We are a contractor that keeps the grass down in hillside orchards, where tractors can't get under the trees.
We need a radio-controlled tracked flail mower with a diesel engine. We will run the machines ourselves and pay for every repair.

1. Volume and price: 200 machines a year, at about 7,000 euros each.
2. Size: it must pass a 1.15 m gate, stand in 1.25 m of trailer length and clear branches at 0.85 m. Our ramps allow 280 kg.
3. Cut: a swath of at least 380 mm in one pass, with no strips left standing. The height must be settable from 25 to 70 mm.
4. Travel: at least 2.4 km/h. It must climb 25-degree banks and hold still on them. Nominal ground pressure must stay under 15 kPa, to spare the roots.
5. Duty: a six-hour day with stops only for fuel, in dust and dry cuttings, at up to 35 °C. We don't mow in rain.
6. Electrics: 24 V, like the rest of our fleet. The engine's starter may keep its own voltage.
7. Safety: if the radio is lost or a stop on the machine is pressed, travel must brake and the cutter must lose its power. The engine must not crank with the cutter engaged. Stones and cuttings must be kept low, and away from the machine's own drives.
8. Repairs: blades, belts and bearings must be trade sizes that we can change in our yard with hand tools.
9. The maker is a sheet-metal and welding shop with lathes and mills. There is no money for dies or moulds, and its deburring tumbler takes pieces only up to about 300 mm.

The designer's answer:

**What the bank asks of the tracks**

I size the drive at the 280 kg limit. On 25 degrees, with rolling resistance taken as 0.08 of the load on the ground, the machine needs 280 x 9.81 x (0.423 + 0.073) = 1360 N. At 0.75 m/s that is 1.0 kW. Some 250 kg on two tracks 148 mm wide, with 711 mm between the first and last wheel on the ground, gives 2450 / (2 x 148 x 711) = 0.0116 N/mm², or 11.6 kPa.

Hydrostatic drive would do this, but it brings a pump, two motors, valves and an oil cooler, which the price doesn't bear. Two electric gearmotors steer directly from the radio and brake when the current fails. Batteries alone lose too: two of 12 V, 20 Ah hold 480 Wh, and at about 60% efficiency the climb draws 1.7 kW, so they last 17 minutes at most. I therefore add a 1.5 kW generator on the engine and let the batteries carry the peaks.

The track has a 60 mm pitch. A ten-tooth sprocket moves it 0.6 m a turn, so 75 rpm gives 2.7 km/h. Its pitch radius is 95.5 mm, and each side needs 1360 / 2 x 0.0955 = 65 N m. A 750 W motor at 3000 rpm on a 40:1 worm gives 70 N m rated and 140 peak. Its 4 N m brake holds 160 N m at the sprocket before friction, against 55 needed.

The 25 mm C45 drive shaft is weakest at its keyways. On a 21 mm core the peak gives 77 MPa in torsion; the track's pull in bending and the keyway's notch have yet to be added, and the whole set against C45's fatigue strength. The reducer carries the inner end and a bearing on a bracket the outer one. Four M8 screws on an 85 mm circle take the reaction, 140 / (4 x 0.0425) = 820 N each, through a pad that centres the reducer.

**A head that rises without upsetting its belts**

The engine's shaft ends 105 mm left of centre, but the rotor's belt has to run outside the flails, at 267 mm. A cross shaft carries the power out there. If the hood alone swung about that shaft, its belt would keep its length. But the rotor lies more below the shaft than ahead of it, so a 62 mm rise would take 26 degrees and push the rotor 100 mm forward, and the hood would grow with it.

I put hood, engine and all the belts on one cradle instead, and pivot it low and far back. Now 9.9 degrees give a cut of 20 to 82 mm, and the rotor shifts only about 9 mm lengthwise. Two 20 mm shoulder screws form the pivot. An M10 rod on each side, with nuts above and below the frame's flange, sets the height. The price is that the engine moves too, though only during adjustment.

For strength I load the bed with 1300 N, about three times the weight of engine and generator. The cheeks run on under the bed and are welded to it and both its lips, because the engine is bolted down rigidly and rocks the joint.

**From 3600 rpm to the flails**

The engine gives 4.4 kW, or 11.7 N m. Pulleys of 132 to 106 and 80 to 140 turn the rotor at 2560 rpm, and the tips run at about 42 m/s. The blades sweep rearwards at the ground. The cuttings leave low at the back, where a deflector turns them down ahead of the generator.

Ten groups of three blades swing on M12 bolts. One group weighs about 0.34 kg with its centre at 105 mm, so it pulls 0.34 x 0.105 x 268² = 2.6 kN. The bolt takes this in double shear, at under 20 MPa. Blades are C45 hardened to 48 HRC and ground on both edges, so a worn one can be turned round. The groups stand 43 mm apart along the tube, and up to 11.3 degrees out of their rows, for balance.

For the clutch I weigh three ways. A centrifugal one lets go only at idle, when the generator gives too little for travel. An electromagnetic one costs more and draws current all day. A slack belt with an idler pressed on its back needs only an arm, a cable and a small worm gearmotor.

The idler is 90 mm across, which strains the belt's underside by 5.5 / 49 = 11%, about as much as the 106 mm pulley does. One of 60 mm would give 16%. A spring in series with the cable sets the tension: 115 N at first and 156 N after 10 mm. On the lever's 18 mm arm that is at most 2.8 N m before cable friction, and the motor gives 3.5. The highest force comes near the lever's dead point, which leaves room for friction.

**Sheet from stock, and what is bought**

Without dies, and at this price, the structure is laser-cut and folded S235: 3.04 mm for tub and hood, 3.42 for the track beams, 4.76 for side plates, cheeks and bed. Apart from the blades, each thickness has one inside bend radius, for the press brake. Small pieces are tumbled. Larger ones get a 0.3 mm chamfer, brushed on as flat blanks. Rotor tube, stubs and lugs are S355, welded in a jig; the journals are turned afterwards, so that welding can't bend them out of line. Spin balancing is bought in.

Engine, gearmotors, tracks, bearings, pulleys, belts and, apart from the control board, the electrics are trade units. The rotor runs in UCF205 units and the wheels on 6005 bearings. Slots at the engine, generator and rotor bearings set the belts without further tensioners.

**Wires across a moving joint**

Batteries, drivers and control board sit in the rear box. Two fans draw air in through the lid and blow it out low in the rear wall. The loom leaves through one gland, hangs in a slack bow near the pivot and is clipped to the bed. The throttle and clutch cables run along the right flange.

The stop button has two contacts. One drops the contactor, so both brakes close. The other shuts the fuel valve, lets go the solenoid that holds the injection pump open, and cuts off the starter relay. The worm keeps the clutch engaged at that moment, so the flails stop with the engine. The starter relay's feed also passes a switch that only the released clutch lever closes.

**Building and mending it**

Frame first, then the running gear, the electrics and the front panel. The complete head is lowered between the side plates with 2 mm to spare at each pivot, and shims then take up the play. Clutch drive and lid follow, and the tracks are levered on last, with the idlers slid back. For a new clutch belt the guard, the idler's one bolt and the generator belt come off first.

**Against the list**

The changes named below aren't in the model that follows yet, and all of them hold up its release.

- Price: not costed; parts and hours at 200 machines a year must be added up before release. Folded stock sheet, trade drives and the idler clutch serve it.
- Size: met, at 1002 mm over the idler axles, 1125 mm from the lowered hood to the stop button, and about 735 mm high.
- Mass: I aimed at 225 kg. The pieces add up to about 248, inside 280, but without fuel and the chains, bar, brake and ribs named below; the sum must be redone with them, and the machine weighed.
- Swath: met, at 434 mm. No standing strips: met with new blades, missed with worn ones. Each group cuts 46 mm and stands at most 43.3 from the next, so they overlap by 2.7; groups doubled up at the cheeks would leave two strips of about 40. Once the tips have lost about 3 mm, thin strips stand again and need an overlapping pass. The catalogue flails asked for under Repairs must each cut at least 50, so that worn ones still overlap.
- Cutting height: met, 20 to 82 mm.
- Speed: met, 2.7 km/h. Climb and hold: drive and brake torque suffice; grip and the engine's lubrication on the slope are to be tested.
- Ground pressure: met, 11.6 kPa on the level.
- Six-hour day: to be tested. At full charge the generator takes 4 of the engine's 11.7 N m before losses, so a long climb weakens the cut. I estimate the box at 17 K over the outside air, also to be tested. That is 52 °C on a 35 °C day, and sealed lead-acid batteries may usually be charged only up to about 50, so the fresh air must be led past them before the motors. Dust: missed, since the lid's slots are open to the electronics; they need a filter mat, and the air flow must be worked out with it.
- 24 V: met; only the starter's circuit has 12 V.
- Safety: the stop brakes travel. No cranking with the cutter engaged: met as wired, since the electric starter is the only one. No switch could block a recoil starter, so the engine has a slotted fan cover in its place, and a flat starter battery needs charging. Loss of radio depends on the controller's program, which isn't part of this design: it must brake travel and shut off the fuel when the signal fails, and is then to be tested. Cutting the flails' power at the stop: missed, since the rotor has no brake. Behind a valve alone the engine would first burn the fuel that is left, so a solenoid shuts the injection pump itself, and the engine drags the flails to rest through the engaged clutch. This run-down must be timed. For a released clutch a brake must grip the clutch pulley as the arm lets go, still to be sized together with the cable's springs and motor, which have to work against it. Keeping stones and cuttings low: missed in front, where the hood is open. A row of chains must close it, with a bar that keeps them off the flails; the bar's place, and how far the chains may hang below it, are still to be worked out. Where stones and cuttings fly is then to be tested too.
- Repairs: belts and bearings are trade sizes, met; changing the pressed-in wheel bearings with hand tools is to be tested. Blades: missed, since they are the maker's own pattern, though one bolt frees three of them. The lugs must be redrawn round catalogue flails, and the rotor balanced anew. The left rotor bearing's bolts lie behind the rotor pulley, which has to come off first. The single clutch belt is a wearing part.

One more risk: I estimate that the engine rocks on the cradle at about 62 Hz, close to its 60 Hz running speed. The first machine needs a run-up with the welds measured. Ribs under the bed, still to be sized, must first lift that frequency well clear of the running speed.

design.py (build123d, millimetres) builds the pieces and their assembly, and ends with product, the parts list, where each made piece names the folder of its shop programs. Its other words: bodies: what moves as one, the first standing still; joins: how the copies of a body hold; joints: a tree, each at 0 in the pose drawn; stops: copies that meet at the end of a range; loops: pins that close a linkage; couples: gears, screws, belts and cables; followers: pushed along until they touch; rolls: how it runs on the floor; springs: their two ends; cables: drawn only; order: each copy with the way it comes from, and how far; show: about six seconds of the product at work; along: threaded on before the wire is fixed; yearly: how many are made in a year; spec: the ratings, loads, sizes and flows of such a product; drives: what moves each axis. Part 1 of 5:

FILE: design.py
"""Radio-controlled tracked diesel flail mower. +x is its left, +y its rear; y = 0 is the front edge of the side plates."""
import math
from functools import cache

from build123d import *


SIDES = (1, -1)  # left, right
CUT = Mode.SUBTRACT

# Stock sheet, and the inside radius that each thickness is bent to
COVER_T, GUARD_T, SKIN_T, BEAM_T, PLATE_T, LUG_T = 1.52, 1.9, 3.04, 3.42, 4.76, 6.35
BEND_R = {COVER_T: 1.6, GUARD_T: 2, SKIN_T: 3.2, BEAM_T: 3.5, PLATE_T: 5}
FIT_UP = 0.2  # a side, where a laser-cut edge goes over or into a piece that it is welded to
EDGE_BREAK, SMALL_HOLE = 0.3, 12  # sheet that is too large to tumble has its cut edges brushed to a chamfer; in smaller holes only the burr is taken off

# Frame
WALL_X, FRAME_L, FRAME_LOW, DECK_Z, FLANGE_W = 300, 950, 163, 385, 49
FOOT_END = 820  # the side plate's lower flange ends ahead of the track's rear run
WALL_OUT, FLANGE_R = WALL_X + PLATE_T, 8
ACCESS_HOLES, ACCESS_D = [(101, 301), (262, 301), (180, 245)], 50
PULLEY_HOLE = (105, 212)  # with the head a little raised, the rotor pulley's end screw and hub come out through it
SPARE_X, SPARE_HOLES = 328, [(502, 6.6), (570, 9), (695, 9), (764, 9)]  # in the left flange
DRAIN = (719, 186, 785, 214)
TRACK_X, BEAM_W, BEAM_LOW, BEAM_TOP, BEAM_FRONT, BEAM_REAR = 389, 128, 63, 175, 8, 830
BEAM_IN, BEAM_OUT = TRACK_X - BEAM_W / 2, TRACK_X + BEAM_W / 2
BEAM_SLOT_W, IDLER_SLOT_END, SPROCKET_SLOT_START = 22, 205, 640
BEAM_WINDOW = (724, 130, 745, 158)  # kept clear of the bend
CROSS_TUBE, CROSS_WALL, CROSS_Y, VENT_D, RIB_H = 40, 2, (570, 790), 4, 70
TUB_FRONT, TUB_LOW, BULKHEAD_TOP = 655, 176, 365
FLOOR_Z, BACK_Y = TUB_LOW + SKIN_T, FRAME_L - SKIN_T

# Control box
BOX_FRONT, LID_Z, LID_SKIRT, STEP_FRONT, STEP_Z = 779, 556, 28, 652, 388
PANEL_Y, LID_UNDER = BOX_FRONT - COVER_T, LID_Z - COVER_T
LID_PLAY, LID_END_PLAY, SEAT_CHAMFER = 0.25, 2, 3  # the lid lies flat on rear wall and front panel, clear of its own bends
RIVET_NUT_D, RIVET_NUT_HEAD, RIVET_NUT_L = 7, 1, 10.5  # M5, as set; the lid's skirts are screwed to their heads, and so stand off the box
BOX_TOP, LID_X = LID_UNDER - 1, WALL_X + RIVET_NUT_HEAD + LID_PLAY
LID_SCREWS, PANEL_SCREW_X, PANEL_SCREW_Z, STEP_SCREW_Y = [(803, 537), (936, 537)], 286, 477, 713
PANEL_SPARE = (291, 460)
VENT_X, VENT_Y, VENT_RADII, VENT_SLOT = 232, 865, (16, 28, 40, 52), 8
FAN, FAN_PITCH, FAN_Z, FAN_LEAD = (120, 25), 105, 255, 12  # air comes in through the lid, passes motors and batteries, and leaves low at the rear
FAN_AT = [(s * VENT_X, FAN_Z) for s in SIDES]
BREAKER_AT, SELECTOR_AT, METER_AT = (-105, 866), (-45, 878), (48, 874)
BREAKER_NOSE, BREAKER_SCREWS, METER_CUT, PANEL_HOLE = (36, 45), 62, (52, 32), 22.3
BREAKER_H, METER_H, SWITCH_NECK, SWITCH_DEEP = 50, 20, 13, 47  # behind their panels

# Running gear; the track is 148 x 60 x 37 links
TRACK_W, TRACK_PITCH, TRACK_LINKS, BAND_T, TREAD_H, CORE_R, CORD_DEPTH = 148, 60, 37, 14, 10, 8, 2
GUIDE_X, GUIDE_H, TREAD_X, POCKET_DEPTH = 19, 24, 43, 9.5
TREAD_TOP = [(-26, 1), (-13, -8), (-13, -17), (-2, -17), (-2, -7), (10, 1), (26, 1), (26, 9), (17, 10), (16, 15), (9, 15), (8, 10), (0, 4), (-10, 3), (-20, 12), (-26, 12)]
ROLLER_D, ROLLER_Y, RIM_WALL, RIM_W, RIM_X = 140, (246, 506, 766), 4, 24, 31
ROLLER_Z = BAND_T + TREAD_H + ROLLER_D / 2
IDLER_D, IDLER_T, IDLER_Y, IDLER_TRAVEL = 192, 7.94, 55, 55
BAR_GIVE = 0.5  # the rubber on the drive bars yields under the idler
IDLER_Z = BAND_T + TREAD_H + CORE_R - BAR_GIVE + IDLER_D / 2
HUB_D, HUB_L, HUB_BORE = 56, 104, 42
BALL_BORE, BALL_D, BALL_W, BALL_RACE = 25, 47, 12, 32  # bearing 6005-2RS
BALL_SEAT = BALL_D - 0.015  # N7: the outer ring turns under load, and is pressed in
AXLE_D, AXLE_HOLE, AXLE_L, AXLE_THREAD = 20, 20.5, 176, 26
SPACER_D, SPACER_BORE, SPACER_PILOT = 32, 26, 4  # the side spacers carry the bearings, and reach on into the mid spacer
STACK_PLAY = 0.25  # a side, so that a wheel slips into the coated channel; the axle's nuts then draw the walls in
SIDE_SPACER_L, MID_SPACER_L = (BEAM_W - HUB_L) / 2 - BEAM_T - STACK_PLAY, HUB_L - 2 * BALL_W
EYE_D, EYE_L, TAB_Y, TAB_W, TAB_ROD_X, TENSION_ROD_L = 32, 21, 172, 26, 14, 130
SPROCKET, SPROCKET_TEETH, SPROCKET_T, SPROCKET_TIP_R = (802, 253), 10, 15.88, 102
SPROCKET_PITCH_R = SPROCKET_TEETH * TRACK_PITCH / (2 * math.pi)
SPROCKET_ROOT_R = SPROCKET_PITCH_R - CORD_DEPTH - CORE_R
SPROCKET_HUB_D, SPROCKET_HUB_L, SPROCKET_FACE = 45, 44, TRACK_X + SPROCKET_T / 2
BRACKET_X, BRACKET_BOLT_X, BRACKET_BOLT_Y, BRACKET_TILT = 405, 432, (735, 808), 8
PFL204 = dict(bore=20, outer=47, race=28.5, bolts=71.5, wide=67, long=90, short=7, length=25, hole=55)
PFL205 = dict(bore=25, outer=52, race=33.7, bolts=76, wide=71, long=95, short=7.5, length=27, hole=60)
PRESSED_T = 4  # both pressed halves of a PFL housing

# Track drive: worm reducer NMRV050 with an 86 mm motor flange
PAD_D, SPIGOT_D, REDUCER_PCD, REDUCER_W, HOLLOW_L, WORM_OFFSET, MOTOR_FACE = 116, 70, 85, 85, 92, 50, 80
REDUCER_X = WALL_X - LUG_T - REDUCER_W / 2
MOTOR_W, MOTOR_L, BRAKE_L, REDUCER_RATIO = 86, 140, 36, 40
REDUCER_TAP = 10  # the depth of the NMRV050's four M8 holes
SHAFT_D, KEY_W, KEY_H, KEY_SEAT, KEY_ROOF = 25, 8, 7, 4, 15.8  # key DIN 6885 A 8 x 7
SLIP = 0.02  # a sliding fit's clearance comes off the shaft
END_TAP, END_DRILL = 22, 28  # the M8 hole for a shaft's end screw
DRIVE_START = REDUCER_X - HOLLOW_L / 2 + 1
DRIVE_COLLAR = BRACKET_X + PLATE_T + PRESSED_T / 2 - PFL204["short"]
DRIVE_END, DRIVE_KEYS = 434, [(REDUCER_X, 50), (SPROCKET_FACE - 30, 50)]
DRIVE_SPACER_D, DRIVE_SPACER_BORE, DRIVE_SPACER_L = 38, 25.3, SPROCKET_FACE - SPROCKET_HUB_L - REDUCER_X - HOLLOW_L / 2

# Head: hood and engine share one cradle
HEAD_LEFT, HEAD_RIGHT = 220, -257  # the cheeks' inner faces
HEAD_W, HEAD_X = HEAD_LEFT - HEAD_RIGHT, (HEAD_LEFT + HEAD_RIGHT) / 2
HOOD = [(-131, 346), (-118, 368), (-46, 333), (36, 409), (168, 409), (292, 295), (292, 58)]  # lip to rear wall, outer face
HOOD_GAP = (-167, 120, 130)  # where the cuttings leave: from x, to x, top
SKID_HOLES, CHEEK_LOW, ROTOR_SLOT = [(-57, 217), (-57, 166)], 72, 32
DEFLECTOR, DEFLECTOR_X = [(HOOD[6][0], 185), (HOOD[6][0], 157), (351, 98), (410, 98)], (-172, 130)  # its underside turns the cuttings down, ahead of the generator
ROTOR_TAKE_UP, GENERATOR_TAKE_UP = (14, 18), (8, 17)  # each slides so far down to tighten its belt, and up for 30 mm of slack to fit it
PIVOT, BOSS_D, BOSS_L, HEAD_RANGE = (465, 262), 40, 50, (-4.4, 5.5)  # for a cut of 20 to 82 mm
PIVOT_D, PIVOT_SEAT, PIVOT_FLANGE_D, PIVOT_WALL, HOUSING_L = 20, 23, 30, 1.5, 15  # flanged composite bush 20 x 23 x 16.5 and its housing
BOSS_GAP, SHIM_T, PIVOT_PLAY = 2, 1, 0.2  # the head is lowered in with the gap a side; shims under the pivot screws' heads leave it the play
BOSS_END = WALL_OUT - HOUSING_L - BOSS_GAP
BED_Z, BED_X, BED_FRONT, BED_REAR, BED_LIP, RAIL_END, RAIL_TOP = 267, 278, 328, 620, 60, 430, 288
BED_UNDER = BED_Z - PLATE_T
BED_LAP, BED_SNIP = 25, 8  # the cheeks run on under the bed to its rear lip; their slots and the bed's meet so far behind its front, and their corners clear its bend
LIFT_PIN = (42, 310)  # so that at the lowest cut its eye stays 11 over the tread
LIFT_BOLTS, LIFT_PLATE, POST_D, POST_END = 88, (120, 40), 30, WALL_X - 1
LIFT_EYE_D, LIFT_EYE_BORE, LIFT_EYE_L, LIFT_EYE_X, LIFT_ROD_X, LIFT_ROD_L, LIFT_SLOT = 24, 16.3, 29, 308.5, 331, 120, 17
CHEEK_X = {1: HEAD_LEFT + PLATE_T, -1: HEAD_RIGHT - PLATE_T}  # outer faces
POST_L = {s: POST_END - s * CHEEK_X[s] - LUG_T for s in SIDES}

# Rotor and flails
ROTOR, ROTOR_TUBE_D, ROTOR_WALL, ROTOR_TURN = (105, 204), 65, 4, 14
STUB_FLANGE_D, STUB_FLANGE_L, STUB_PLUG_L, STUB_NECK_D, WRAP_GAP = 72, 10, 12, 30, 2
STUB_SEAT, STUB_SEAT_L, CENTRE_D = 58, STUB_PLUG_L + 2, 6  # the tube's bored ends, and the right stub's centre hole
RING_FLOAT = 2  # one bearing of each fast shaft stands so far off its shoulder, and takes up the weldment's tolerance
ROTOR_TUBE_L = HEAD_W - 2 * (LUG_T + WRAP_GAP + STUB_FLANGE_L)
UCF_SIDE, UCF_BOLTS, UCF_FLANGE, UCF_RING = 95, 70, 14, (1.7, 35.8)  # bearing unit UCF205
STUB_NECK_L = WRAP_GAP + LUG_T + PLATE_T + UCF_RING[0]
# Top, front, bottom and rear row: each flail's place along the tube, and the degrees by which it is set out of its row to balance the rotor.
# The flails span 434; each group cuts 46, and stands at most 43.3 from the next.
FLAIL_ROWS = [[(-194, -7.1), (21.5, -4.5), (151, 7.1)], [(-108, 11.3), (64.8, 0)], [(-151, 7.1), (-21.5, -4.5), (194, -7.1)], [(-64.8, 0), (108, 11.3)]]
PIN_R, LUG_R, LUG_GAP, BUSH_D, BUSH_BORE = 68, 21, 12, 18, 12.3
BLADE_W, BLADE_L, BLADE_KNEE, BLADE_BEND, BLADE_BEND_R, BLADE_PLAY = 45, 87, 52, 28, 12, 0.3
BEVEL_ANGLE, BEVEL_LAND = 30, 0.5

# Belt drive; sections as (top width, height, pitch line below the top)
B_BELT, XPA_BELT, BELT_FLANK, COG_PITCH = (17, 11, 4), (13, 9, 2.8), 20, 13
CLUTCHING_BELT = (17, 9.5, 4)  # 5L, with aramid cords: a mower belt, made for small pulleys and an idler on its back; it runs in B grooves
CRANK, JACK, GENERATOR = (465, 412), (245, 422), (405, 177)
CLUTCH_BELT_X, GENERATOR_BELT_X, ROTOR_BELT_X = 58, 95, 267
ENGINE_PULLEY_D, JACK_PULLEY_D, DRIVE_PULLEY_D, ROTOR_PULLEY_D, GENERATOR_PULLEY_D = 132, 106, 80, 140, 100  # the rotor makes 2560 rpm
CRANK_SHOULDER, CRANK_SPLIT, CRANK_END, CRANK_KEY = 36, 70, 106, (71, 50)
EAR_X, JACK_BODY_D = 86, 35
JACK_RINGS = [x + PRESSED_T / 2 - PFL205["short"] for x in (EAR_X + PLATE_T, CHEEK_X[1])]
JACK_ENDS, JACK_KEYS = (47, 279), [(66, 25), (262, 25)]
ROTOR_END, ROTOR_KEY = 282, (270.5, 18)  # a belt passes between the end screw and the side plate
HANGER_X, GENERATOR_PCD = 60, 100
ENGINE_FEET = [(x, y) for x in (-105, -5) for y in (-106, 126)]
BELT_SLOT = (84, 362, 106, 502)

# Clutch and guards. The clutch stands released, with 22 mm of slack in its belt. The lever's wire brings the arm down by ARM_GRIP, and then lifts
# the sheath's plunger against its spring. As the belt grows the arm follows it, until at ARM_REACH its lug lands on the ear's nose, short of the pulleys.
ARM_PIVOT, ARM_X, ARM_GRIP, ARM_REACH, JOCKEY = (276, 475), 77, 13, 21.5, (353, 475)
JOCKEY_D, JOCKEY_W, JOCKEY_T = 90, 26, 2  # for the life of belt and bearing; it hangs between the pulleys
JOCKEY_BORE, JOCKEY_RACE, JOCKEY_BALL_D, JOCKEY_BALL_W = 17, 24, 40, 12  # its bearing, 6203-2RS
ARM_PIN_D, ARM_COLLAR_D, ARM_COLLAR_L, ARM_BOSS_D, ARM_BOSS_L, ARM_BUSH_D, ARM_BUSH_L, ARM_PLAY = 12, 16, 2, 20, 30, 14, 10, 0.2
CABLE_AT, ARM_LUG_Z, STOP_Z, LUG_W, LUG_END = (109, 326), 480, 424, 30, 123
LUG_TOE, EAR_NOSE = 297, 306  # the front of the arm's lug, and the tip of the nose that stops it
NIPPLE_D, CUP_D, CUP_L, CUP_BORE, CUP_THROAT, CUP_DEEP, CUP_CHAMFER = 10, 16, 9, 11, 7, 6.3, 0.75
SPRING_D, SPRING_WIRE, SPRING_COILS, SPRING_FREE = 20, 1.5, 10, 90  # lifts the arm with 24 N
PLUNGER_WIRE, PLUNGER_COILS, PLUNGER_FREE, PLUNGER_FITTED = 2.2, 10, 76, 48  # its spring: 115 N, and 4.1 N/mm
PLUNGER_D, PLUNGER_GUIDE_D, PLUNGER_FLANGE, PLUNGER_TIP, PLUNGER_STROKE, PLUNGER_TRAVEL = 10, 15, 3, 8, 10, 14
WIRE_D, WIRE_BORE, SHEATH_D, SHEATH_BORE = 2, 2.6, 6, 6.3
E_CLIPS = {ARM_PIN_D: (9, 18.5, 1.1), PLUNGER_D: (8, 16, 1)}  # DIN 6799, by the shaft: groove, outside, thickness
GUARD_X, GUARD_TOP, GUARD_FRONT, GUARD_FOOT, GUARD_REAR, GUARD_GAP, GUARD_IN = 128, 503, 240, 345, 555, (284, 398), 44
GUARD_BOLTS, KEEPER_BOLT, KEEPER_Z = [(146, 375), (146, 530)], (430, 415), 334
SHIELD_Y, SHIELD_SCREWS = 398, [(62, 414), (94, 414)]
COWL_X, COWL_IN, COWL_BOLTS = 316, 265, [(332, 210), (332, 270)]
COWL_SIDE = [(166, 418), (231, 493), (316, 493)]  # so that belt and pulley run clear at the highest cut
LEVER_LEAN, LEVER_SWING, LEVER_L, LEVER_W, LEVER_HUB, LEVER_T, LEVER_X = 20, 100, 100, 12, 22, 7.94, -348
LEVER_BALL_D, LEVER_BALL_RACE, LEVER_BALL_W, LEVER_STOP = 16, 10.6, 5, 39  # bearing 688-2RS, and the reach of the lever's rear stop
LEVER_SEAT = LEVER_BALL_D - 0.01  # M7
LEVER_ARM = 18  # so that a stock gear motor can pull it
STAND_X, STAND_IN, STAND_Y, STAND_TOP, STAND_BOLTS = -342, -304.5, (682, 767), 518, [(-328, 693), (-328, 757)]
LEVER_PIVOT = (STAND_Y[0] + LEVER_W / 2 + LEVER_L * math.sin(math.radians(LEVER_LEAN)), 412)  # released, its tip lies on the cover's tab
WORM_SCREWS, STAND_GROMMET = [(u, v) for u in (-15, 15) for v in (-13, 35)], (749, 424)
SWITCH, SWITCH_HOLES, SWITCH_PLUNGER, SWITCH_FREE, SWITCH_TRAVEL = (27.8, 15.9, 10.3), [(-11.1, 5.15), (11.1, -5.15)], 6.3, 10.75, 2.2  # microswitch V3
SWITCH_UP, SWITCH_PRESSED = 68, 1.75  # along the released lever, which presses it 0.55 past its switching point
ANCHOR_AT, ANCHOR_BOLT_Y, ANCHOR_Z, ANCHOR_W = (-332, 470), 447, 436, 30
ADJUSTER_HEAD, ADJUSTER_L, ADJUSTER_OUT = 10, 30, 5  # between two nuts, it goes 5 in and 10 out from where it stands
THROTTLE_AT, THROTTLE_FEET, THROTTLE_WAY = (-125, 81), 52, 236

# Electrics; places on the rear wall are (x, z)
BATTERY, BATTERY_PLAY, BATTERY_FRONT, STRAP_Y, STRAP_BOLT_X = (77, 181, 167), 0.3, 670, 745, 142
BAY, STRAP_W = (237, 185), 30  # inside the strap and between the stops, for cases 2 over size
SPONGE, SPONGE_SQUEEZED = (225, STRAP_W, 10), 7  # under the strap; it presses on cases 2 higher or lower too
BAY_STOP, STOP_SPONGE = (220, 20), (210, 15, 3)  # the stops at both ends, and the strip on each that takes up the play
BATTERY_X = [k * (BATTERY[0] + BATTERY_PLAY) for k in (-1, 0, 1)]  # the starter's, then the two of the drives
DRIVER, DRIVER_AT, DRIVER_SCREWS = (118, 80, 36), [(115, 375), (-115, 375)], 132
REGULATOR, REGULATOR_AT, REGULATOR_SCREWS = (76, 70, 32), (0, 245), 90
CONTACTOR, CONTACTOR_AT, CONTACTOR_SCREWS = (46, 50, 48), (0, 355), 60
HOLDER, HOLDER_AT, HOLDER_SCREWS = (20, 14, 18), (14, 425), 34  # the fuse of the board's lead
RECEIVER, RECEIVER_AT, RECEIVER_SCREWS, AERIAL_AT, STOP_AT = (46, 32, 16), (-80, 508), 58, (-80, 455), (-165, 495)
BOARD_AT, BOARD, BOARD_T, BOARD_HOLES, STANDOFF_L = (40, 485), (120, 80), 1.6, (110, 70), 10
PLUGS = {"receiver": (-32, 32), "selector": (-6, 32), "meter": (10, 32), "stop": (34, 32), "engine": (-52, 10), "clutch": (-52, -12),
         "right driver": (-36, -32), "supply": (-10, -32), "coil": (8, -32), "left driver": (36, -32), "clutch switch": (-52, 24), "left fan": (21, 32), "right fan": (-18, 32)}  # on the board
LOOM_AT, LOOM_D, GLAND_D, PANEL_GROMMET, SMALL_GROMMET, GROMMET_BORE = (-215, 328), 25, 40, (-255, 424), 12, 8
CLIP_AT, CLIP_RISE, CLIP_REACH, CLIP_LEGS = (LOOM_AT[0], 360), 15.3, 22, 2.2  # the loom's clip on the engine bed

# Fasteners: across flats, head height, nut height, lock nut height
HEX = {4: (7, 2.8, 3.2, 5), 5: (8, 3.5, 4.7, 6.2), 6: (10, 4, 5.2, 7), 8: (13, 5.3, 6.8, 9.2), 10: (16, 6.4, 8.4, 11.4), 12: (18, 7.5, 10.8, 14.4), 20: (30, 12.5, 14, 20)}
WASHER = {8: (8.4, 16, 1.6), 16: (17, 30, 3), 20: (21, 37, 3)}
SPRING_WASHER = (3.1, 6.2, 0.8)  # DIN 127 B, M3
LARGE_WASHER, SHIMS = {8: (8.4, 24, 2), 10: (10.5, 30, 2.5)}, {17: 24, 20: 28, 25: 35}  # ISO 7093; DIN 988, bore and outside
GRUB_TURNS, GRUB_IN, GRUB_L = (30, 150), 5, 6  # the two M6 grub screws of a bearing's inner ring


# ---- Sketch and feature helpers

def polar(r, angle, centre=(0, 0)):
    return centre[0] + r * math.cos(math.radians(angle)), centre[1] + r * math.sin(math.radians(angle))


def pair(centre, spacing):
    return [(centre[0] + s * spacing / 2, centre[1]) for s in SIDES]


def square(centre, side):
    return [(centre[0] + u * side / 2, centre[1] + v * side / 2) for u in SIDES for v in SIDES]


def outline(*corners):
    """A face through corners (u, v), or (u, v, radius) where they are rounded."""
    with BuildSketch() as face:
        Polygon(*[c[:2] for c in corners], align=None)
        for u, v, radius in (c for c in corners if len(c) == 3):
            fillet(face.vertices().sort_by_distance((u, v, 0))[0], radius)
    return face.sketch


def window(u0, v0, u1, v1, radius=2):
    return outline((u0, v0, radius), (u1, v0, radius), (u1, v1, radius), (u0, v1, radius))


def folded(points, t, r=None):
    """The section of a bent sheet: one face runs through points, and the metal lies to its left."""
    r = r or BEND_R[t]
    ways = [(Vector(b) - Vector(a)).normalized() for a, b in zip(points, points[1:])]
    near, far = [], []
    for p, a, b in zip(points, [ways[0], *ways], [*ways, ways[-1]]):
        mitre = Vector(-a.Y - b.Y, a.X + b.X) * (t / (1 + a.dot(b)))
        turn = a.cross(b).Z
        radii = [(), ()] if abs(turn) < 1e-6 else [(r + t,), (r,)] if turn > 0 else [(r,), (r + t,)]
        near.append((*p, *radii[0]))
        far.append((p[0] + mitre.X, p[1] + mitre.Y, *radii[1]))
    return outline(*near, *far[::-1])


def edge_flange(plane, a, b, t, high):
    """Adds a square flange where the plate on plane ends at the edge a to b, with the plate to its left. high is over the outside; negative folds down."""
    reach = BEND_R[t] + t
    section = folded([(-1, 0), (reach, 0), (reach, high)] if high > 0 else [(reach, t + high), (reach, t), (-1, t)], t)
    start, end = plane.from_local_coords(a), plane.from_local_coords(b)
    way = (end - start).normalized()
    across_edge = Plane(origin=start, x_dir=way.cross(plane.z_dir), z_dir=-way)
    add(Solid.extrude(across_edge * section.face(), end - start))


def break_edges(sheet, t, size):
    """Chamfers the cut edges on both faces of the sheet that is being built; size 0 leaves it as the laser cuts it."""
    if not size:
        return
    normals = {}
    for face in sheet.faces():
        for edge in face.edges():
            normals.setdefault(edge, []).append(face.normal_at(edge @ 0.5))
    sharp = [edge for edge, both in normals.items() if both[0].dot(both[-1]) < 0.9]
    across = sheet.edges().filter_by(GeomType.LINE).filter_by(lambda edge: abs(edge.length - t) < 0.001)
    holes = sheet.edges().filter_by(GeomType.CIRCLE).filter_by(lambda edge: edge.is_closed and 2 * edge.radius < SMALL_HOLE)
    chamfer([edge for edge in sharp if edge not in across + holes], size)


def flared(corners, foot, crown, spread):
    """A moulded lug: anticlockwise corners at z = crown, spreading on every side down to z = foot."""
    ways = [(Vector(b) - Vector(a)).normalized() for a, b in zip(corners, corners[1:] + corners[:1])]
    top = [Vector(*p, crown) for p in corners]
    base = [Vector(*p, foot) + Vector(a.Y + b.Y, -a.X - b.X) * (spread / (1 + a.dot(b))) for p, a, b in zip(corners, ways[-1:] + ways, ways)]
    rings = [top, base, *[(top[k - 1], top[k], base[k], base[k - 1]) for k in range(len(top))]]
    return Solid(Shell([Face(Wire.make_polygon(ring)) for ring in rings]))


def peg(a, b, d, mode=Mode.ADD):
    """A cylinder from a to b."""
    way = Vector(b) - Vector(a)
    add(Solid.make_cylinder(d / 2, way.length, Plane(origin=a, z_dir=way)), mode=mode)


def block(x, y, z, radius=0, axis=Axis.Z, mode=Mode.ADD):
    """A box between pairs of limits, with its edges along axis rounded."""
    box = Solid.make_box(x[1] - x[0], y[1] - y[0], z[1] - z[0], Plane((x[0], y[0], z[0])))
    add(box.fillet(radius, box.edges().filter_by(axis)) if radius else box, mode=mode)


def pierce(plane, points, d, depth=2 * FRAME_L):
    """Round holes at points of a plane, depth to each side of it."""
    add([Solid.make_cylinder(d / 2, 2 * depth, plane.shift_origin(plane.from_local_coords(p)).offset(-depth)) for p in points], mode=CUT)


def turned(*profile, mode=Mode.ADD):
    """A profile of (radius, z) corners, revolved about z."""
    revolve(Plane.XZ * outline(*profile), Axis.Z, mode=mode)


def pipe(points, d, radius):
    with BuildLine() as path:
        FilletPolyline(*points, radius=radius)
    wire = path.wire()
    add(Solid.sweep(Face(Wire.make_circle(d / 2, Plane(origin=wire @ 0, z_dir=wire % 0))), wire))


def wrap(wheels):
    """Anticlockwise edges of a band round wheels (centre, radius); one of negative radius presses on its back."""
    runs = []
    for (a, ra), (b, rb) in zip(wheels, wheels[1:] + wheels[:1]):
        side = math.degrees(math.atan2(b[1] - a[1], b[0] - a[0]) - math.acos((ra - rb) / math.dist(a, b)))
        runs.append((Vector(polar(ra, side, a)), Vector(polar(rb, side, b))))
    edges = []
    for (a, b), (c, _) in zip(runs, runs[1:] + runs[:1]):
        edges += [Edge.make_line(a, b), Edge.make_tangent_arc(b, b - a, c)]
    return edges


def along(edges, distance):
    """Point and direction at a distance along a closed run of edges."""
    distance %= sum(e.length for e in edges)
    for edge in edges:
        if distance <= edge.length:
            return edge @ (distance / edge.length), edge % (distance / edge.length)
        distance -= edge.length


def sleeve(outer, bore, length, edge=0.5):
    with BuildPart() as part:
        with BuildSketch():
            Circle(outer / 2)
            Circle(bore / 2, mode=CUT)
        extrude(amount=length)
        if edge:
            chamfer(part.edges().filter_by(GeomType.CIRCLE), edge)
    return part.part


def hub_keyway(z0, z1):
    block((0, KEY_ROOF), (-KEY_W / 2, KEY_W / 2), (z0, z1), mode=CUT)


def shaft_keyway(z, length):
    with BuildSketch(Plane.YZ.offset(SHAFT_D / 2 - KEY_SEAT)) as seat:
        with Locations((0, z)):
            SlotOverall(length, KEY_W, rotation=90)
    extrude(seat.sketch, KEY_H, mode=CUT)


def blind_hole(z, way, d=8, pilot=6.8, tapped=END_TAP, drilled=END_DRILL):
    """A tapped hole on the axis, from the face at z, with the drill's point."""
    turned(*[(r, z + way * depth) for r, depth in ((0, 0), (d / 2 + 0.5, 0), (d / 2, 0.5), (d / 2, tapped), (pilot / 2, tapped), (pilot / 2, drilled), (0, drilled + cone(pilot)))], mode=CUT)


def cone(d, angle=118):
    """The length of a drill's point."""
    return d / 2 / math.tan(math.radians(angle / 2))


def take_up_slots(centres, travel, d):
    for y, z in centres:
        SlotArc(Edge.make_line((y, z - travel[0]), (y, z + travel[1])), d, mode=CUT)


def grille(centre, mode=Mode.ADD):
    for radius in VENT_RADII:
        half = 45 - math.degrees((VENT_SLOT / 2 + 2) / radius)
        for middle in range(0, 360, 90):
            SlotArc(Edge.make_three_point_arc(*[polar(radius, middle + k * half, centre) for k in (-1, 0, 1)]), VENT_SLOT, mode=mode)


def swung(point, angle, pivot=PIVOT):
    """Where a point lies when the head is raised by angle, or what turns about another pivot is turned the same way."""
    dy, dz = point[0] - pivot[0], point[1] - pivot[1]
    return polar(math.hypot(dy, dz), math.degrees(math.atan2(dz, dy)) - angle, pivot)


# ---- Frame. Its plates share the machine's y and z; x = 0 is the face that each sits on.

REDUCER_BOLTS = [polar(REDUCER_PCD / 2, 45 + 90 * k, SPROCKET) for k in range(4)]


def side_plate(edge, flange_holes, more_access=()):
    with BuildPart() as plate:
        with BuildSketch(Plane.XZ):
            add(folded([(FLANGE_W, DECK_Z), (0, DECK_Z), (0, FRAME_LOW), (BEAM_IN - WALL_X, FRAME_LOW)], PLATE_T))
        extrude(amount=-FRAME_L)
        fillet(plate.edges().filter_by(Axis.Z).group_by(Axis.X)[-1], FLANGE_R)
        block((-1, FLANGE_W), (FOOT_END, FRAME_L), (FRAME_LOW, TUB_LOW - 0.5), mode=CUT)
        with BuildSketch(Plane.YZ):
            with Locations(*ACCESS_HOLES, *more_access):
                Circle(ACCESS_D / 2)
            add(window(*DRAIN))
            ends = HEAD_RANGE[0] + 0.06, HEAD_RANGE[1] - 0.06  # the lift pin meets the slot's ends
            SlotArc(Edge.make_three_point_arc(swung(LIFT_PIN, ends[0]), LIFT_PIN, swung(LIFT_PIN, ends[1])), LIFT_SLOT)
        extrude(amount=PLATE_T, mode=CUT)
        pierce(Plane.YZ, [PIVOT], BOSS_D + 2 * FIT_UP)
        pierce(Plane.YZ, [SPROCKET], 42)
        pierce(Plane.YZ, REDUCER_BOLTS, 9)
        with BuildSketch(Plane.XY.offset(DECK_Z)):  # the height rod stays upright as the lift pin swings, and its nuts sit square
            SlotArc(Edge.make_line(*[(LIFT_ROD_X - WALL_X, swung(LIFT_PIN, end)[0]) for end in HEAD_RANGE]), 12)
        extrude(amount=-PLATE_T, mode=CUT)
        for (x, y), d in flange_holes:
            pierce(Plane.XY.offset(DECK_Z), [(abs(x) - WALL_X, y)], d, 2 * PLATE_T)
        break_edges(plate, PLATE_T, edge)
    return plate.part


def mirrored(shape):
    with BuildPart() as part:
        add(shape.mirror(Plane.YZ))
    return part.part


def make_left_side_plate(edge=EDGE_BREAK):
    return side_plate(edge, [*[(p, 9) for p in COWL_BOLTS], *[((SPARE_X, y), d) for y, d in SPARE_HOLES]], [PULLEY_HOLE])


def make_right_side_plate(edge=EDGE_BREAK):
    return mirrored(side_plate(edge, [((ANCHOR_AT[0], ANCHOR_BOLT_Y), 9), *[(p, 6.6) for p in STAND_BOLTS]]))


def make_pivot_housing():  # welded into a side plate, flush outside at z = HOUSING_L, and then reamed H7 for the bush
    with BuildPart() as housing:
        add(sleeve(BOSS_D, PIVOT_SEAT, HOUSING_L, 1))
    return housing.part


def make_track_beam(edge=EDGE_BREAK):
    half = BEAM_W / 2
    with BuildPart() as beam:
        with BuildSketch(Plane.XZ.offset(-BEAM_FRONT)):
            add(folded([(half, BEAM_LOW), (half, BEAM_TOP), (-half, BEAM_TOP), (-half, BEAM_LOW)], BEAM_T))
        extrude(amount=BEAM_FRONT - BEAM_REAR)
        with BuildSketch(Plane.YZ):
            add(outline((BEAM_FRONT, BEAM_LOW, 25), (BEAM_REAR - 40, BEAM_LOW, 25), (BEAM_REAR, BEAM_TOP - 12), (BEAM_REAR, BEAM_TOP + 1), (BEAM_FRONT, BEAM_TOP + 1)))
            add(window(*BEAM_WINDOW), mode=CUT)
            with Locations((0, IDLER_Z)):
                SlotCenterToCenter(2 * (IDLER_Y + IDLER_TRAVEL - (AXLE_HOLE - AXLE_D) / 2), AXLE_HOLE, mode=CUT)
            with Locations(*[(y, ROLLER_Z) for y in ROLLER_Y]):
                Circle(AXLE_HOLE / 2, mode=CUT)
        extrude(amount=BEAM_W, both=True, mode=Mode.INTERSECT)
        for ends in ((0, IDLER_SLOT_END), (SPROCKET_SLOT_START, FRAME_L)):
            block((-BEAM_SLOT_W / 2, BEAM_SLOT_W / 2), ends, (BEAM_LOW, BEAM_TOP + 1), 3, mode=CUT)
        pierce(Plane.XY, [(s * (BRACKET_BOLT_X - TRACK_X), y) for s in SIDES for y in BRACKET_BOLT_Y], 9)
        break_edges(beam, BEAM_T, edge)
    return beam.part


def make_beam_rib():  # closes the channel behind the front cross tube
    half, corner = BEAM_W / 2 - BEAM_T - FIT_UP, 6
    with BuildPart() as rib:
        with BuildSketch():
            add(outline((-half, -RIB_H), (half, -RIB_H), (half, -corner), (half - corner, 0), (corner - half, 0), (-half, -corner)))
        extrude(amount=PLATE_T)
    return rib.part


def make_cross_tube():
    with BuildPart() as tube:
        with BuildSketch(Plane.YZ):
            RectangleRounded(CROSS_TUBE, CROSS_TUBE, 2 * CROSS_WALL)
            RectangleRounded(CROSS_TUBE - 2 * CROSS_WALL, CROSS_TUBE - 2 * CROSS_WALL, CROSS_WALL, mode=CUT)
        extrude(amount=BEAM_IN, both=True)
        peg((0, 0, 0), (0, 0, -CROSS_TUBE), VENT_D, CUT)
    return tube.part


BOARD_SCREWS = [(BOARD_AT[0] + u * BOARD_HOLES[0] / 2, BOARD_AT[1] + v * BOARD_HOLES[1] / 2) for u in SIDES for v in SIDES]
UNIT_SCREWS = [*pair(DRIVER_AT[0], DRIVER_SCREWS), *pair(DRIVER_AT[1], DRIVER_SCREWS), *pair(REGULATOR_AT, REGULATOR_SCREWS),
               *pair(CONTACTOR_AT, CONTACTOR_SCREWS), *pair(RECEIVER_AT, RECEIVER_SCREWS), *pair(HOLDER_AT, HOLDER_SCREWS)]
FAN_SCREWS = [at for centre in FAN_AT for at in square(centre, FAN_PITCH)]


def make_tub(edge=EDGE_BREAK):  # bulkhead, floor and rear wall in one
    rear = Plane.XZ.offset(-FRAME_L)
    with BuildPart() as tub:
        with BuildSketch(Plane.YZ):
            add(folded([(TUB_FRONT, BULKHEAD_TOP), (TUB_FRONT, TUB_LOW), (FRAME_L, TUB_LOW), (FRAME_L, LID_UNDER)], SKIN_T))
        extrude(amount=WALL_X, both=True)
        chamfer(tub.edges().filter_by(Axis.Y).group_by(Axis.Z)[-1], SEAT_CHAMFER)
        with BuildSketch(rear) as outlets:
            for centre in FAN_AT:
                grille(centre)
        extrude(outlets.sketch, SKIN_T, mode=CUT)
        pierce(rear, FAN_SCREWS, 6, 2 * SKIN_T)
        pierce(Plane.XZ.offset(-TUB_FRONT), [LOOM_AT], GLAND_D + 0.5, 2 * SKIN_T)
        pierce(Plane.XY, pair((0, STRAP_Y), 2 * STRAP_BOLT_X), 6.6)
        pierce(Plane.XY, pair((0, 915), 540), 8)  # drains
        pierce(rear, UNIT_SCREWS, 4.5, 2 * SKIN_T)
        pierce(rear, BOARD_SCREWS, 3.4, 2 * SKIN_T)
        pierce(rear, [STOP_AT], PANEL_HOLE, 2 * SKIN_T)
        pierce(rear, [AERIAL_AT], 6.6, 2 * SKIN_T)
        break_edges(tub, SKIN_T, edge)
    return tub.part


def make_left_box_end():
    plane, bend = Plane.YZ.offset(-SKIN_T), BEND_R[SKIN_T] + SKIN_T
    front, shelf, low = BOX_FRONT + bend, STEP_Z - COVER_T - bend, DECK_Z - 40
    tongue = STEP_SCREW_Y - 20, STEP_SCREW_Y + 20
    with BuildPart() as end:
        with BuildSketch(plane):
            add(outline((tongue[0], low, 3), (BACK_Y, low), (BACK_Y, BOX_TOP), (front, BOX_TOP), (front, STEP_Z + 3), (front + 2, STEP_Z + 3),
                        (front + 2, shelf - 3), (tongue[1], shelf - 3), (tongue[1], shelf), (tongue[0], shelf)))
        extrude(amount=SKIN_T)
        edge_flange(plane, (front, BOX_TOP), (front, STEP_Z + 3), SKIN_T, -26)
        edge_flange(plane, (tongue[1], shelf), (tongue[0], shelf), SKIN_T, -26)
        pierce(Plane.YZ, LID_SCREWS, RIVET_NUT_D)
        pierce(Plane.XZ, [(PANEL_SCREW_X - WALL_X, PANEL_SCREW_Z)], 5.5)
        pierce(Plane.XY, [(PANEL_SCREW_X - WALL_X, STEP_SCREW_Y)], 5.5)
    return end.part


def make_right_box_end():
    return mirrored(make_left_box_end())


def make_reducer_pad():  # centres the reducer's spigot
    with BuildPart() as pad:
        with BuildSketch():
            RectangleRounded(PAD_D - 24, PAD_D - 24, 10)
            Circle(SPIGOT_D / 2 + 0.2, mode=CUT)
            with PolarLocations(REDUCER_PCD / 2, 4, 45):
                Circle(4.5, mode=CUT)
        extrude(amount=LUG_T)
    return pad.part


def make_tension_tab():
    with BuildPart() as tab:
        with BuildSketch():
            add(outline((0, -46), (TAB_W, -46, 4), (TAB_W, 14, 10), (0, 14)))
            with Locations((TAB_ROD_X, 0)):
                Circle(5.5, mode=CUT)
        extrude(amount=LUG_T / 2, both=True)
    return tab.part


def make_battery_stop():  # welded on the side away from the batteries
    half, high = BAY_STOP[0] / 2, BAY_STOP[1]
    with BuildPart() as stop:
        with BuildSketch():
            add(outline((-half, 0), (half, 0), (half, high, 4), (-half, high, 4)))
        extrude(amount=PLATE_T)
    return stop.part


def make_battery_strap(edge=EDGE_BREAK):
    x, top = BAY[0] / 2, BATTERY[2] + SPONGE_SQUEEZED
    with BuildPart() as strap:
        with BuildSketch(Plane.XZ):
            add(folded([(-STRAP_BOLT_X - 12, 0), (-x, 0), (-x, top), (x, top), (x, 0), (STRAP_BOLT_X + 12, 0)], SKIN_T))
        extrude(amount=STRAP_W / 2, both=True)
        pierce(Plane.XY, pair((0, 0), 2 * STRAP_BOLT_X), 6.6)
        break_edges(strap, SKIN_T, edge)
    return strap.part


def sponge(size):  # glued on at z = 0, and drawn free, so that it reaches into the batteries
    with BuildPart() as strip:
        Box(*size, align=(Align.CENTER, Align.CENTER, Align.MAX))
    return strip.part


def make_front_panel(edge=EDGE_BREAK):  # with the step over the batteries
    with BuildPart() as panel:
        with BuildSketch(Plane.YZ):
            add(folded([(PANEL_Y, LID_UNDER), (PANEL_Y, STEP_Z), (STEP_FRONT, STEP_Z), (STEP_FRONT, BULKHEAD_TOP - 3)], COVER_T))
        extrude(amount=WALL_X - 0.5, both=True)
        chamfer(panel.edges().filter_by(Axis.Y).group_by(Axis.Z)[-1], SEAT_CHAMFER)
        pierce(Plane.XZ, pair((0, PANEL_SCREW_Z), 2 * PANEL_SCREW_X), 6.5)
        pierce(Plane.XZ, [PANEL_SPARE], 4)
        pierce(Plane.XZ, [PANEL_GROMMET], SMALL_GROMMET + 0.2)
        pierce(Plane.XY, pair((0, STEP_SCREW_Y), 2 * PANEL_SCREW_X), 6.5)
        break_edges(panel, COVER_T, edge)
    return panel.part


def make_lid(edge=EDGE_BREAK):
    plane, r = Plane.XY.offset(LID_UNDER), BEND_R[COVER_T]
    x, y0, y1 = LID_X - r, PANEL_Y - LID_END_PLAY + r, FRAME_L + LID_END_PLAY - r
    corners = [Vector(-x, y0), Vector(x, y0), Vector(x, y1), Vector(-x, y1)]
    with BuildPart() as lid:
        with BuildSketch(plane):
            Polygon(*corners, align=None)
            with Locations(*corners):
                Rectangle(3, 3, mode=CUT)  # corner reliefs
            for centre in pair((0, VENT_Y), 2 * VENT_X):
                grille(centre, CUT)
            with Locations(BREAKER_AT):
                Rectangle(BREAKER_NOSE[0] + 0.6, BREAKER_NOSE[1] + 0.6, mode=CUT)
                with GridLocations(0, BREAKER_SCREWS, 1, 2):
                    Circle(2.25, mode=CUT)
            with Locations(SELECTOR_AT):
                Circle(PANEL_HOLE / 2, mode=CUT)
            with Locations(METER_AT):
                Rectangle(METER_CUT[0] + 0.2, METER_CUT[1] + 0.2, mode=CUT)
        extrude(amount=COVER_T)
        for a, b in zip(corners, corners[1:] + corners[:1]):
            relief = (b - a).normalized() * 1.5
            edge_flange(plane, a + relief, b - relief, COVER_T, -LID_SKIRT)
        pierce(Plane.YZ, LID_SCREWS, 6.5)
        break_edges(lid, COVER_T, edge)
    return lid.part


# ---- Running gear

def track_wheels(lift):
    """The three wheels that shape the track, each grown to a line that lies lift outside its inner face."""
    return [((ROLLER_Y[-1], ROLLER_Z), ROLLER_D / 2 + lift), (SPROCKET, SPROCKET_ROOT_R + CORE_R + lift), ((IDLER_Y, IDLER_Z), IDLER_D / 2 + CORE_R - BAR_GIVE + lift)]

@cache
def track_cords():
    return wrap(track_wheels(CORD_DEPTH))


def link_place(count):
    """On the track's inner face, so many links on from the one that lies mid-way round the sprocket; z points outward."""
    cords = track_cords()
    point, way = along(cords, cords[0].length + cords[1].length / 2 + count * sum(e.length for e in cords) / TRACK_LINKS)
    return Location(Plane(origin=(0, point.X, point.Y), x_dir=(1, 0, 0), z_dir=(0, way.Y, -way.X)).offset(-CORD_DEPTH))


def sprocket_turn():
    seat = link_place(0).position
    return math.degrees(math.atan2(seat.Z - SPROCKET[1], seat.Y - SPROCKET[0]))


def make_track():
    lug = flared(TREAD_TOP, BAND_T - 3, BAND_T + TREAD_H + 1, 4.5)
    with BuildPart() as guide:  # an embedded drive bar between two guide lugs
        add([Pos(s * GUIDE_X, 0, 0) * flared([(u * 3, v * 6) for u, v in ((1, 1), (-1, 1), (-1, -1), (1, -1))], 2, -GUIDE_H, 6) for s in SIDES])
        peg((-GUIDE_X, 0, 0), (GUIDE_X, 0, 0), 2 * CORE_R)
    links = [link_place(k) for k in range(TRACK_LINKS)]
    with BuildPart() as track:
        with BuildSketch(Plane.YZ):
            add(Face(Wire(wrap(track_wheels(BAND_T)))))
            add(Face(Wire(wrap(track_wheels(0)))), mode=CUT)
        extrude(amount=TRACK_W / 2, both=True)
        with Locations(*[link_place(k + 0.5) for k in range(TRACK_LINKS)]):
            Box(19, 40, 2 * POCKET_DEPTH, mode=CUT)  # for the sprocket's teeth
        add([link * guide.part for link in links]
            + [link * Pos(-10, -14, BAND_T - 4) * Solid.make_box(20, 28, 6) for link in links]
            + [link * Pos(s * TREAD_X, 0, 0) * Rot(0, 0, 90 + 90 * s) * lug for link in links for s in SIDES])
        with BuildSketch(Plane.YZ):
            add(Face(Wire(wrap(track_wheels(BAND_T + TREAD_H)))))
        extrude(amount=TRACK_W, both=True, mode=Mode.INTERSECT)
    return track.part


def make_wheel_hub():  # seats for two bearings 6005, bored to size after welding
    half = [(HUB_BORE / 2, HUB_L / 2 - BALL_W), (BALL_SEAT / 2, HUB_L / 2 - BALL_W), (BALL_SEAT / 2, HUB_L / 2 - 0.5), (BALL_SEAT / 2 + 0.5, HUB_L / 2),
            (HUB_D / 2 - 0.5, HUB_L / 2), (HUB_D / 2, HUB_L / 2 - 0.5)]
    with BuildPart() as hub:
        turned(*half, *[(r, -z) for r, z in half[::-1]])
    return hub.part


def make_roller_disc():
    with BuildPart() as disc:
        with BuildSketch():
            Circle(ROLLER_D / 2 - RIM_WALL - FIT_UP)
            Circle(HUB_D / 2 + FIT_UP, mode=CUT)
        extrude(amount=BEAM_T)
    return disc.part


def make_roller_rim():
    return sleeve(ROLLER_D, ROLLER_D - 2 * RIM_WALL, RIM_W, 0)


def spoke_window(inner, outer, half_angle):
    return outline(*[(*polar(r, s * half_angle), 5) for r, s in ((inner, -1), (outer, -1), (outer, 1), (inner, 1))])


def make_idler_disc():
    with BuildPart() as disc:
        with BuildSketch():
            Circle(IDLER_D / 2)
            Circle(HUB_D / 2 + FIT_UP, mode=CUT)
            with PolarLocations(0, 6):
                add(spoke_window(45, 78, 19), mode=CUT)
        extrude(amount=IDLER_T / 2, both=True)
    return disc.part


SPACER_SPIGOT = [((BALL_BORE - SLIP) / 2 - 0.5, -BALL_W - SPACER_PILOT), ((BALL_BORE - SLIP) / 2, 0.5 - BALL_W - SPACER_PILOT), ((BALL_BORE - SLIP) / 2, 0), (SPACER_D / 2 - 0.5, 0), (SPACER_D / 2, 0.5)]


def make_side_spacer():  # its shoulder lies on z = 0; plated, the spigot is a push fit in the bearing and stays there
    bore, tip = AXLE_HOLE / 2, SPACER_SPIGOT[0][1]
    with BuildPart() as spacer:
        turned((bore, tip + 0.5), (bore + 0.5, tip), *SPACER_SPIGOT, (SPACER_D / 2, SIDE_SPACER_L - 1), (SPACER_D / 2 - 1, SIDE_SPACER_L), (bore + 0.5, SIDE_SPACER_L), (bore, SIDE_SPACER_L - 0.5))
    return spacer.part


def make_mid_spacer():
    return sleeve(SPACER_D, SPACER_BORE, MID_SPACER_L)


AXLE_CHAMFER = 2


def make_roller_axle():  # a stud, plain under both spacers; with its inner nut off it comes out away from the head
    with BuildPart() as axle:
        Cylinder(AXLE_D / 2, AXLE_L)
        chamfer(axle.edges().filter_by(GeomType.CIRCLE), AXLE_CHAMFER)
    return axle.part


def make_tension_eye():
    return sleeve(EYE_D, AXLE_HOLE, EYE_L)


def make_sprocket():
    with BuildPart() as sprocket:
        with BuildSketch() as face:
            Circle(SPROCKET_ROOT_R)
            with PolarLocations(0, SPROCKET_TEETH, 180 / SPROCKET_TEETH):
                add(outline((SPROCKET_ROOT_R - 6, -19), (SPROCKET_TIP_R, -7, 5), (SPROCKET_TIP_R, 7, 5), (SPROCKET_ROOT_R - 6, 19)))
            fillet([v for v in face.vertices() if abs(math.hypot(v.X, v.Y) - SPROCKET_ROOT_R) < 0.01 and abs(v.Y) > 0.01], 8)
            Circle(SPROCKET_HUB_D / 2 + FIT_UP, mode=CUT)
            with PolarLocations(0, 5):
                add(spoke_window(42, 72, 21), mode=CUT)
        extrude(amount=SPROCKET_T / 2, both=True)
    return sprocket.part


def make_sprocket_hub():
    with BuildPart() as hub:
        add(sleeve(SPROCKET_HUB_D, SHAFT_D, SPROCKET_HUB_L))
        hub_keyway(0, SPROCKET_HUB_L)
    return hub.part


def shaft_profile(steps, edge=0.5):
    """(radius, z) corners of a shaft with chamfered ends, from steps of (diameter, from z, to z)."""
    corners = [(d / 2, z) for d, *ends in steps for z in ends]
    (r0, z0), (r1, z1) = corners[0], corners[-1]
    return [(r0 - edge, z0), (r0, z0 + edge), *corners[1:-1], (r1, z1 - edge), (r1 - edge, z1)]


def shaft(steps):
    turned((0, steps[0][1]), *shaft_profile(steps), (0, steps[-1][2]))


DRIVE_STEPS = [(SHAFT_D - SLIP, 0, SPROCKET_FACE - DRIVE_START), (28, SPROCKET_FACE - DRIVE_START, DRIVE_COLLAR - DRIVE_START),
               (PFL204["bore"] - SLIP, DRIVE_COLLAR - DRIVE_START, DRIVE_END - DRIVE_START)]


def make_drive_shaft():
    with BuildPart() as part:
        shaft(DRIVE_STEPS)
        blind_hole(0, 1)
        for x, length in DRIVE_KEYS:
            shaft_keyway(x - DRIVE_START, length)
    return part.part


def make_drive_spacer():  # its keyway lets the reducer's key pass
    with BuildPart() as spacer:
        add(sleeve(DRIVE_SPACER_D, DRIVE_SPACER_BORE, DRIVE_SPACER_L))
        hub_keyway(0, DRIVE_SPACER_L)
    return spacer.part


def make_end_washer():
    return sleeve(32, 8.6, SKIN_T, 0)


def pfl_bolts(size, centre, turn):
    return [polar(s * size["bolts"] / 2, turn, centre) for s in SIDES]


def make_left_bearing_bracket():
    foot = BEAM_TOP + BEND_R[PLATE_T] + PLATE_T
    y0, y1, crown = BRACKET_BOLT_Y[0] - 15, BRACKET_BOLT_Y[1] + 15, 50
    with BuildPart() as bracket:
        with BuildSketch(Plane.YZ):
            with Locations(SPROCKET):
                Circle(crown)
            add(outline((y0, foot), (y1, foot), (y1, foot + 4), polar(crown, -24, SPROCKET), polar(crown, 156, SPROCKET), (y0, foot + 4)))
        extrude(amount=PLATE_T)
        edge_flange(Plane.YZ, (y0, foot), (y1, foot), PLATE_T, BEAM_OUT - BRACKET_X - 4)
        pierce(Plane.YZ, [SPROCKET], PFL204["hole"])
        pierce(Plane.YZ, pfl_bolts(PFL204, SPROCKET, BRACKET_TILT), 9)
        pierce(Plane.XY, [(BRACKET_BOLT_X - BRACKET_X, y) for y in BRACKET_BOLT_Y], 9)
    return bracket.part


def make_right_bearing_bracket():
    return mirrored(make_left_bearing_bracket())


# ---- Cradle and hood. Its plates share the machine's y and z.

EAR_TOP = [(186, 445, 30), (225, 498, 15), (HOOD[5][0], 498, 12)]
ROTOR_BOLTS = square(ROTOR, UCF_BOLTS)
JACK_BOLTS = pfl_bolts(PFL205, JACK, 90)


def cheek(top):
    lap, over, rear = BED_FRONT + BED_LAP, BED_Z + 2 * FIT_UP, BED_REAR - PLATE_T
    bearer = [(lap, over), (lap, BED_UNDER), (rear - BED_SNIP, BED_UNDER), (rear, BED_UNDER - BED_SNIP), (rear, BED_Z - BED_LIP)]  # welded to the bed and both its lips
    with BuildPart() as plate:
        with BuildSketch(Plane.YZ):
            add(outline(*HOOD[:4], *top, (HOOD[5][0], RAIL_TOP), (RAIL_END, RAIL_TOP, 15), (RAIL_END, over), *bearer,
                        (HOOD[6][0], BED_Z - BED_LIP, 15), HOOD[6], (215, CHEEK_LOW), (-48, CHEEK_LOW, 80)))
            with Locations((ROTOR[0], 0)):  # the rotor goes in from below, and the outermost flail bolts come out sideways
                SlotCenterToCenter(2 * (ROTOR[1] + ROTOR_TAKE_UP[1]), ROTOR_SLOT, rotation=90, mode=CUT)
            take_up_slots(ROTOR_BOLTS, ROTOR_TAKE_UP, 11)
        extrude(amount=PLATE_T)
        pierce(Plane.YZ, pair(LIFT_PIN, LIFT_BOLTS), 11)
        pierce(Plane.YZ, SKID_HOLES, 9)
    return plate.part


def make_right_cheek(edge=EDGE_BREAK):
    with BuildPart() as plate:
        add(cheek([HOOD[4]]))
        pierce(Plane.YZ, [PIVOT], BOSS_D + 2 * FIT_UP)
        break_edges(plate, PLATE_T, edge)
    return plate.part


def make_left_cheek(edge=EDGE_BREAK):
    with BuildPart() as plate:
        add(cheek([(EAR_TOP[0][0] - 3, HOOD[4][1]), *EAR_TOP]))
        pierce(Plane.YZ, [JACK], PFL205["hole"])
        pierce(Plane.YZ, JACK_BOLTS, 9)
        break_edges(plate, PLATE_T, edge)
    return plate.part


THROTTLE_SCREWS = [(THROTTLE_AT[0], THROTTLE_AT[1] + s * THROTTLE_FEET / 2) for s in SIDES]


def make_hood(edge=EDGE_BREAK):
    with BuildPart() as hood:
        with BuildSketch(Plane.YZ.offset(HEAD_RIGHT)):
            add(folded(HOOD[::-1], SKIN_T))
        extrude(amount=HEAD_W)
        block(HOOD_GAP[:2], (HOOD[6][0] - 10, HOOD[6][0] + 10), (0, HOOD_GAP[2]), 6, Axis.Y, CUT)
        pierce(Plane.XY, THROTTLE_SCREWS, 5.5)
        break_edges(hood, SKIN_T, edge)
    return hood.part


def make_deflector(edge=EDGE_BREAK):
    with BuildPart() as deflector:
        with BuildSketch(Plane.YZ.offset(DEFLECTOR_X[0])):
            add(folded(DEFLECTOR, SKIN_T))
        extrude(amount=DEFLECTOR_X[1] - DEFLECTOR_X[0])
        break_edges(deflector, SKIN_T, edge)
    return deflector.part


def hood_slope(y):
    (y0, z0), (y1, z1) = HOOD[4:6]
    return y, z0 + (z1 - z0) * (y - y0) / (y1 - y0)


def arm_stop(y, under=0):
    """A point of the ear's nose, on or under the face that the arm's lug lands on."""
    y0, z0 = swung((CABLE_AT[1], ARM_LUG_Z), ARM_REACH, ARM_PIVOT)
    return y, z0 + (y0 - y) * math.tan(math.radians(ARM_REACH)) - under


def make_ear():  # carries the inner bearing of the cross shaft, the clutch arm's boss and stop, and the cable's plunger
    y0, y1, lug = CABLE_AT[1] - LUG_W / 2, CABLE_AT[1] + LUG_W / 2, STOP_Z - BEND_R[PLATE_T] - PLATE_T
    rear = HOOD[5][0]
    nose = [(*arm_stop(rear, 30), 3), (*arm_stop(EAR_NOSE, 10), 3), arm_stop(EAR_NOSE), (*arm_stop(rear), 3)]
    with BuildPart() as ear:
        with BuildSketch(Plane.YZ):
            add(outline(hood_slope(EAR_TOP[0][0] - 3), hood_slope(rear - 8), (rear, 365), (y1, lug - 20, 8), (y1, lug), (y0, lug), (y0, lug - 4), (rear, lug - 4), *nose, *EAR_TOP[::-1]))
        extrude(amount=PLATE_T)
        edge_flange(Plane.YZ, (y1, lug), (y0, lug), PLATE_T, LUG_END - EAR_X)
        pierce(Plane.YZ, [JACK], PFL205["hole"])
        pierce(Plane.YZ, JACK_BOLTS, 9)
        pierce(Plane.YZ, [ARM_PIVOT], ARM_BOSS_D + 2 * FIT_UP)
        pierce(Plane.XY, [(CABLE_AT[0] - EAR_X, CABLE_AT[1])], PLUNGER_D + 0.6)
    return ear.part


ENGINE_BOLTS = [(x, CRANK[0] + y) for x, y in ENGINE_FEET]
CLIP_BOLT = (CLIP_AT[0] - CLIP_REACH, CLIP_AT[1])
